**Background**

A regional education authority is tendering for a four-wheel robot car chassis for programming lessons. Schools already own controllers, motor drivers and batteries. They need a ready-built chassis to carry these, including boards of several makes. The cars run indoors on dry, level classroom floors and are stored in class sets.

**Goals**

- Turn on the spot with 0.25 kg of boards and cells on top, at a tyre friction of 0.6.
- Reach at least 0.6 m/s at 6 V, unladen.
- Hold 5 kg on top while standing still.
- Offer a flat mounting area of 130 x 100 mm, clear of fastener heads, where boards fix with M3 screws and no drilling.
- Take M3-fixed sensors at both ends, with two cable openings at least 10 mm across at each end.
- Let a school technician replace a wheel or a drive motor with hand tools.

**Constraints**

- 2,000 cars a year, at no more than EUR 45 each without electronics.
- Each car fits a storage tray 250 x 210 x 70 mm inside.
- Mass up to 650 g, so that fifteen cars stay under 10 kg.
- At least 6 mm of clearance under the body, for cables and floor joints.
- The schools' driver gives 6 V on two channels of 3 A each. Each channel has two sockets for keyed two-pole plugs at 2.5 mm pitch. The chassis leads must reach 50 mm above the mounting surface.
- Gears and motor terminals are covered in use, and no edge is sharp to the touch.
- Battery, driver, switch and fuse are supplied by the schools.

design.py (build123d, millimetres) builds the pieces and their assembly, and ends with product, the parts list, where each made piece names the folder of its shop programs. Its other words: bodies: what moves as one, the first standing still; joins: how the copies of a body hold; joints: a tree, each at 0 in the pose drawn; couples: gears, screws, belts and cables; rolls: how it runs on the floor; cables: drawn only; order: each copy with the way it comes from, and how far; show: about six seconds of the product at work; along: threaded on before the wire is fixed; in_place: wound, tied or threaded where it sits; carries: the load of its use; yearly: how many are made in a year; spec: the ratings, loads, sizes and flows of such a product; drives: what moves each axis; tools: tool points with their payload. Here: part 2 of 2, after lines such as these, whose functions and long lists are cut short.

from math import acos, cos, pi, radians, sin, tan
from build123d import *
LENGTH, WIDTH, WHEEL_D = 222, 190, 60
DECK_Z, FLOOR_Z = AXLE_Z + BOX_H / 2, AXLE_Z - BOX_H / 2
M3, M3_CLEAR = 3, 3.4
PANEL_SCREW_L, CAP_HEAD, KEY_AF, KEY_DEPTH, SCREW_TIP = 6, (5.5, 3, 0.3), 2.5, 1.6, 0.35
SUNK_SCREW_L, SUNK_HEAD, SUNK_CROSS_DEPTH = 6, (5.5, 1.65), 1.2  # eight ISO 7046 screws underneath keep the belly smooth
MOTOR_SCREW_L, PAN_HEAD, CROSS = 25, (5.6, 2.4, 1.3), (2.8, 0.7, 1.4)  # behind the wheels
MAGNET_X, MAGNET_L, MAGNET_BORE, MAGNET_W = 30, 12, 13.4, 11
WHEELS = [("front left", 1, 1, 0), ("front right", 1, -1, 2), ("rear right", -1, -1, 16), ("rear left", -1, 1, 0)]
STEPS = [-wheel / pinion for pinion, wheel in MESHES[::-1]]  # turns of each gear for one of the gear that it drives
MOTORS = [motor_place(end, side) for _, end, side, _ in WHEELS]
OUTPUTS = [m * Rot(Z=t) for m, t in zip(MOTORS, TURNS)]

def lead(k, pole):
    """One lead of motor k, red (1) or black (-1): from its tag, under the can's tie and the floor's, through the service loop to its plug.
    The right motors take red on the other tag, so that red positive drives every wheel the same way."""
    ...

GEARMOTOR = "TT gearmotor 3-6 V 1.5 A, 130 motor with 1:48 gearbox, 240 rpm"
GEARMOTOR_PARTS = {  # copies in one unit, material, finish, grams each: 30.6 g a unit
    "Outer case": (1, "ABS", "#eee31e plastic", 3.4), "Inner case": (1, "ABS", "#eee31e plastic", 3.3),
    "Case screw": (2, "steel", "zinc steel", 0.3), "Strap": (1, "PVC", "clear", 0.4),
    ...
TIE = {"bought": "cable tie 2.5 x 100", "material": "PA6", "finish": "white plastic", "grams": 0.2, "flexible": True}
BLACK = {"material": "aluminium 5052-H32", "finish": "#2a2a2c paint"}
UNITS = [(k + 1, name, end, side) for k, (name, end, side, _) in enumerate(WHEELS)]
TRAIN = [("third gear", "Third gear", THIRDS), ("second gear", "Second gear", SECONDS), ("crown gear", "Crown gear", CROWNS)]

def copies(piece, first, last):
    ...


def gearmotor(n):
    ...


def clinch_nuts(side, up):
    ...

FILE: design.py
def side_steps(wall, side):
    """A side wall with its nuts and its two gearmotors."""
    steps = [{"put": [f"Side wall-{wall}"]},
             *[{"put": clinch_nuts(side, up), "from": [0, 0, -up], "travel": 10} for up in (1, -1)]]
    for n in [n for n, _, _, s in UNITS if s == side]:
        steps += [{"put": [f"@gearmotor {n}"], "from": [0, -side, 0], "travel": 30},
                  {"put": copies("Motor screw", 2 * n - 1, 2 * n), "from": [0, side, 0], "travel": 35},
                  {"put": copies("Motor nut", 2 * n - 1, 2 * n), "from": [0, -side, 0], "travel": 15}]
    return steps


def drive_joints(n, name, end):
    return [{"name": name, "type": "hinge", "on": "frame", "moves": f"{name} wheel", "at": list(OUTPUTS[n - 1].position), "axis": [0, 1, 0]},
            *[{"name": f"{name} {gear}", "type": "hinge", "on": "frame", "moves": f"{name} {gear}", "at": list(places[n - 1].position), "axis": [0, 1, 0]}
              for gear, _, places in TRAIN],
            {"name": f"{name} rotor", "type": "hinge", "on": "frame", "moves": f"{name} rotor",
             "at": list((MOTORS[n - 1] * Pos(MAGNET_X)).position), "axis": [-end, 0, 0]}]


def drive_couples(n, name, side):
    joints = [name, *[f"{name} {gear}" for gear, _, _ in TRAIN], f"{name} rotor"]
    pieces = ["Output shaft", *[piece for _, piece, _ in TRAIN], "Motor pinion"]
    return [{"follows": joints[k + 1], "drive": joints[k], "ratio": ratio, "between": [f"{pieces[k + 1]}-{n}", f"{pieces[k]}-{n}"], "unit": True}
            for k, ratio in enumerate([*STEPS[:3], side * STEPS[3]])]


product = {
    "name": "C400 four-wheel robot car chassis",
    "yearly": 2000,
    "pieces": {
        "Deck": {"folder": "deck", **BLACK},
        "Floor": {"folder": "floor", **BLACK},
        "Side wall": {"folder": "side_wall", **BLACK},
        "End panel": {"folder": "end_panel", **BLACK},
        "Rim": {"folder": "rim", "material": "ABS", "finish": "#eee31e plastic"},
        "Tyre": {"folder": "tyre", "material": "TPE", "finish": "black rubber"},
        **{piece: {"bought": GEARMOTOR, "material": material, "finish": finish, "grams": grams}
           for piece, (_, material, finish, grams) in GEARMOTOR_PARTS.items()},
        "Panel screw": {"bought": f"ISO4762 M3x{PANEL_SCREW_L}", "finish": "stainless steel"},  # with a dry locking patch on the thread
        "Countersunk screw": {"bought": f"ISO 7046 cross-recessed countersunk screw M3 x {SUNK_SCREW_L}", "material": "stainless steel 304", "finish": "stainless steel", "grams": 0.4,
                              "threads": [{"male": True, "d": M3, "pitch": 0.5, "from": [0, 0, -SUNK_HEAD[1]], "to": [0, 0, -SUNK_SCREW_L]}]},
        "Clinch nut": {"bought": "CLINCH M3"},
        "Motor screw": {"bought": f"ISO7045 M3x{MOTOR_SCREW_L}"},
        "Motor nut": {"bought": "ISO10511 M3"},
        "Cable tie": TIE,
        "Harness tie": TIE,
        "Tie mount": {"bought": "self-adhesive cable tie mount 13 x 13", "material": "PA6", "finish": "black plastic", "grams": 0.4},
        "Plug": {"bought": "JST XHP-2 plug 3 A with two crimp contacts", "material": "PA6", "finish": "black plastic", "grams": 0.3},
    },
    "bodies": {
        "frame": ["Floor-1"],
        **{f"{name} wheel": [f"Output shaft-{n}", f"Rim-{n}", f"Tyre-{n}"] for n, name, _, _ in UNITS},
        **{f"{name} {gear}": [f"{piece}-{n}"] for n, name, _, _ in UNITS for gear, piece, _ in TRAIN},
        **{f"{name} rotor": [f"Rotor-{n}", f"Motor pinion-{n}"] for n, name, _, _ in UNITS},
    },
    "joins": [
        *[[nut, f"Side wall-{wall}", "press"] for wall, side in ((1, 1), (2, -1)) for up in (1, -1) for nut in clinch_nuts(side, up)],
        *[[f"Rim-{n}", f"Output shaft-{n}", "press"] for n, *_ in UNITS],
        *[[f"Tyre-{n}", f"Rim-{n}", "press"] for n, *_ in UNITS],  # stretched 8% on a fitting cone, over the lip onto the seats
        *[[f"Cable tie-{n}", f"Motor can-{n}", "tie"] for n, *_ in UNITS],
        ["Tie mount-1", "Floor-1", "glue"],
        ["Harness tie-1", "Tie mount-1", "tie"],
    ],
    "joints": [joint for n, name, end, _ in UNITS for joint in drive_joints(n, name, end)],
    "couples": [couple for n, name, _, side in UNITS for couple in drive_couples(n, name, side)],
    # Peak is the stall torque at 6 V, 10.4 N of pull in all; rated is an estimate, 4 N in all. Running free, 240 rpm gives 0.75 m/s; at rated torque, 0.46 m/s.
    "drives": [{"joint": name, "by": [f"Motor can-{n}", f"Rotor-{n}"], "rated": 0.03, "peak": 0.078, "speed": 1440, "brake": False}
               for n, name, _, _ in UNITS],
    "rolls": {"along": [1, 0, 0], "wheels": [[name, f"Tyre-{n}"] for n, name, _, _ in UNITS]},
    "tools": [{"on": "Deck-1", "at": [0, 0, DECK_Z], "payload_kg": 5}],
    "carries": [{"on": ["Deck-1"], "newtons": 49}],
    # The chassis is sold without supply, driver, switch, fuse or sensor; its circuit ends at four plugs under the deck's opening.
    # Motor rail, from the owner's driver on the deck: 3 to 6 V, 1 A running free, 6 A with all four stalled.
    # Each motor, 0.25 A free and 1.5 A stalled, has a red and a black 24 AWG lead, soldered to its tags and crimped into its 3 A plug:
    # front left Plug-1, front right Plug-2, rear right Plug-3, rear left Plug-4.
    # Red is pin 1 of every plug, and all four wheels roll the same way when it is positive.
    # The driver needs one 3 A H-bridge a side that cuts out on a stall, and a battery switch and fuse ahead of it.
    # There are no brakes, encoders or stop button.
    "cables": [lead(k, pole) for k in range(len(WHEELS)) for pole in (1, -1)],
    "order": [
        *[{"group": f"gearmotor {n}", "steps": [{"put": gearmotor(n)}, {"put": [f"Cable tie-{n}"], "in_place": "tied"}]} for n, *_ in UNITS],
        {"group": "left side", "steps": side_steps(1, 1)},
        {"group": "right side", "steps": side_steps(2, -1)},
        *[{"group": f"{name} wheel", "steps": [{"put": [f"Rim-{n}"]}, {"put": [f"Tyre-{n}"], "from": [0, side, 0], "travel": 30}]}
          for n, name, _, side in UNITS],
        # One loose part at a time: a gripper holds the box, the other the new part, and the countersunk screws centre it
        {"put": ["@left side"]},
        {"put": ["Floor-1"], "from": [0, 0, -1], "travel": 20},
        {"put": ["Countersunk screw-1", "Countersunk screw-4"], "from": [0, 0, -1], "travel": 10},
        {"put": ["@right side"], "from": [0, 0, 1], "travel": 20},
        {"put": copies("Countersunk screw", 2, 3), "from": [0, 0, -1], "travel": 10},
        {"put": ["End panel-1"], "from": [1, 0, 0], "travel": 35},
        {"put": copies("Countersunk screw", 5, 6), "from": [0, 0, -1], "travel": 10},
        {"put": ["End panel-2"], "from": [-1, 0, 0], "travel": 35},
        {"put": copies("Countersunk screw", 7, 8), "from": [0, 0, -1], "travel": 10},
        {"put": copies("Panel screw", 5, 8), "from": [0, 0, 1], "travel": 10},
        *[{"put": [f"@{name} wheel"], "from": [0, side, 0], "travel": 20} for _, name, _, side in UNITS],
        {"put": ["Tie mount-1"], "from": [0, 0, 1], "travel": 50},
        {"put": ["Harness tie-1"], "in_place": "tied"},
        {"put": copies("Plug", 1, 4), "from": [0, 0, 1], "travel": 50},
        {"put": ["Deck-1"], "from": [0, 0, 1], "travel": 20},
        {"put": copies("Panel screw", 1, 4), "from": [0, 0, 1], "travel": 10},
    ],
    "show": [{"move": {"roll": 300}, "seconds": 2}, {"move": {"roll": -100}, "seconds": 2.5}, {"move": {"roll": 0}, "seconds": 1.5}],
    "spec": {"size": [LENGTH, WIDTH, WHEEL_D], "grams": 570, "volts": 6},
}
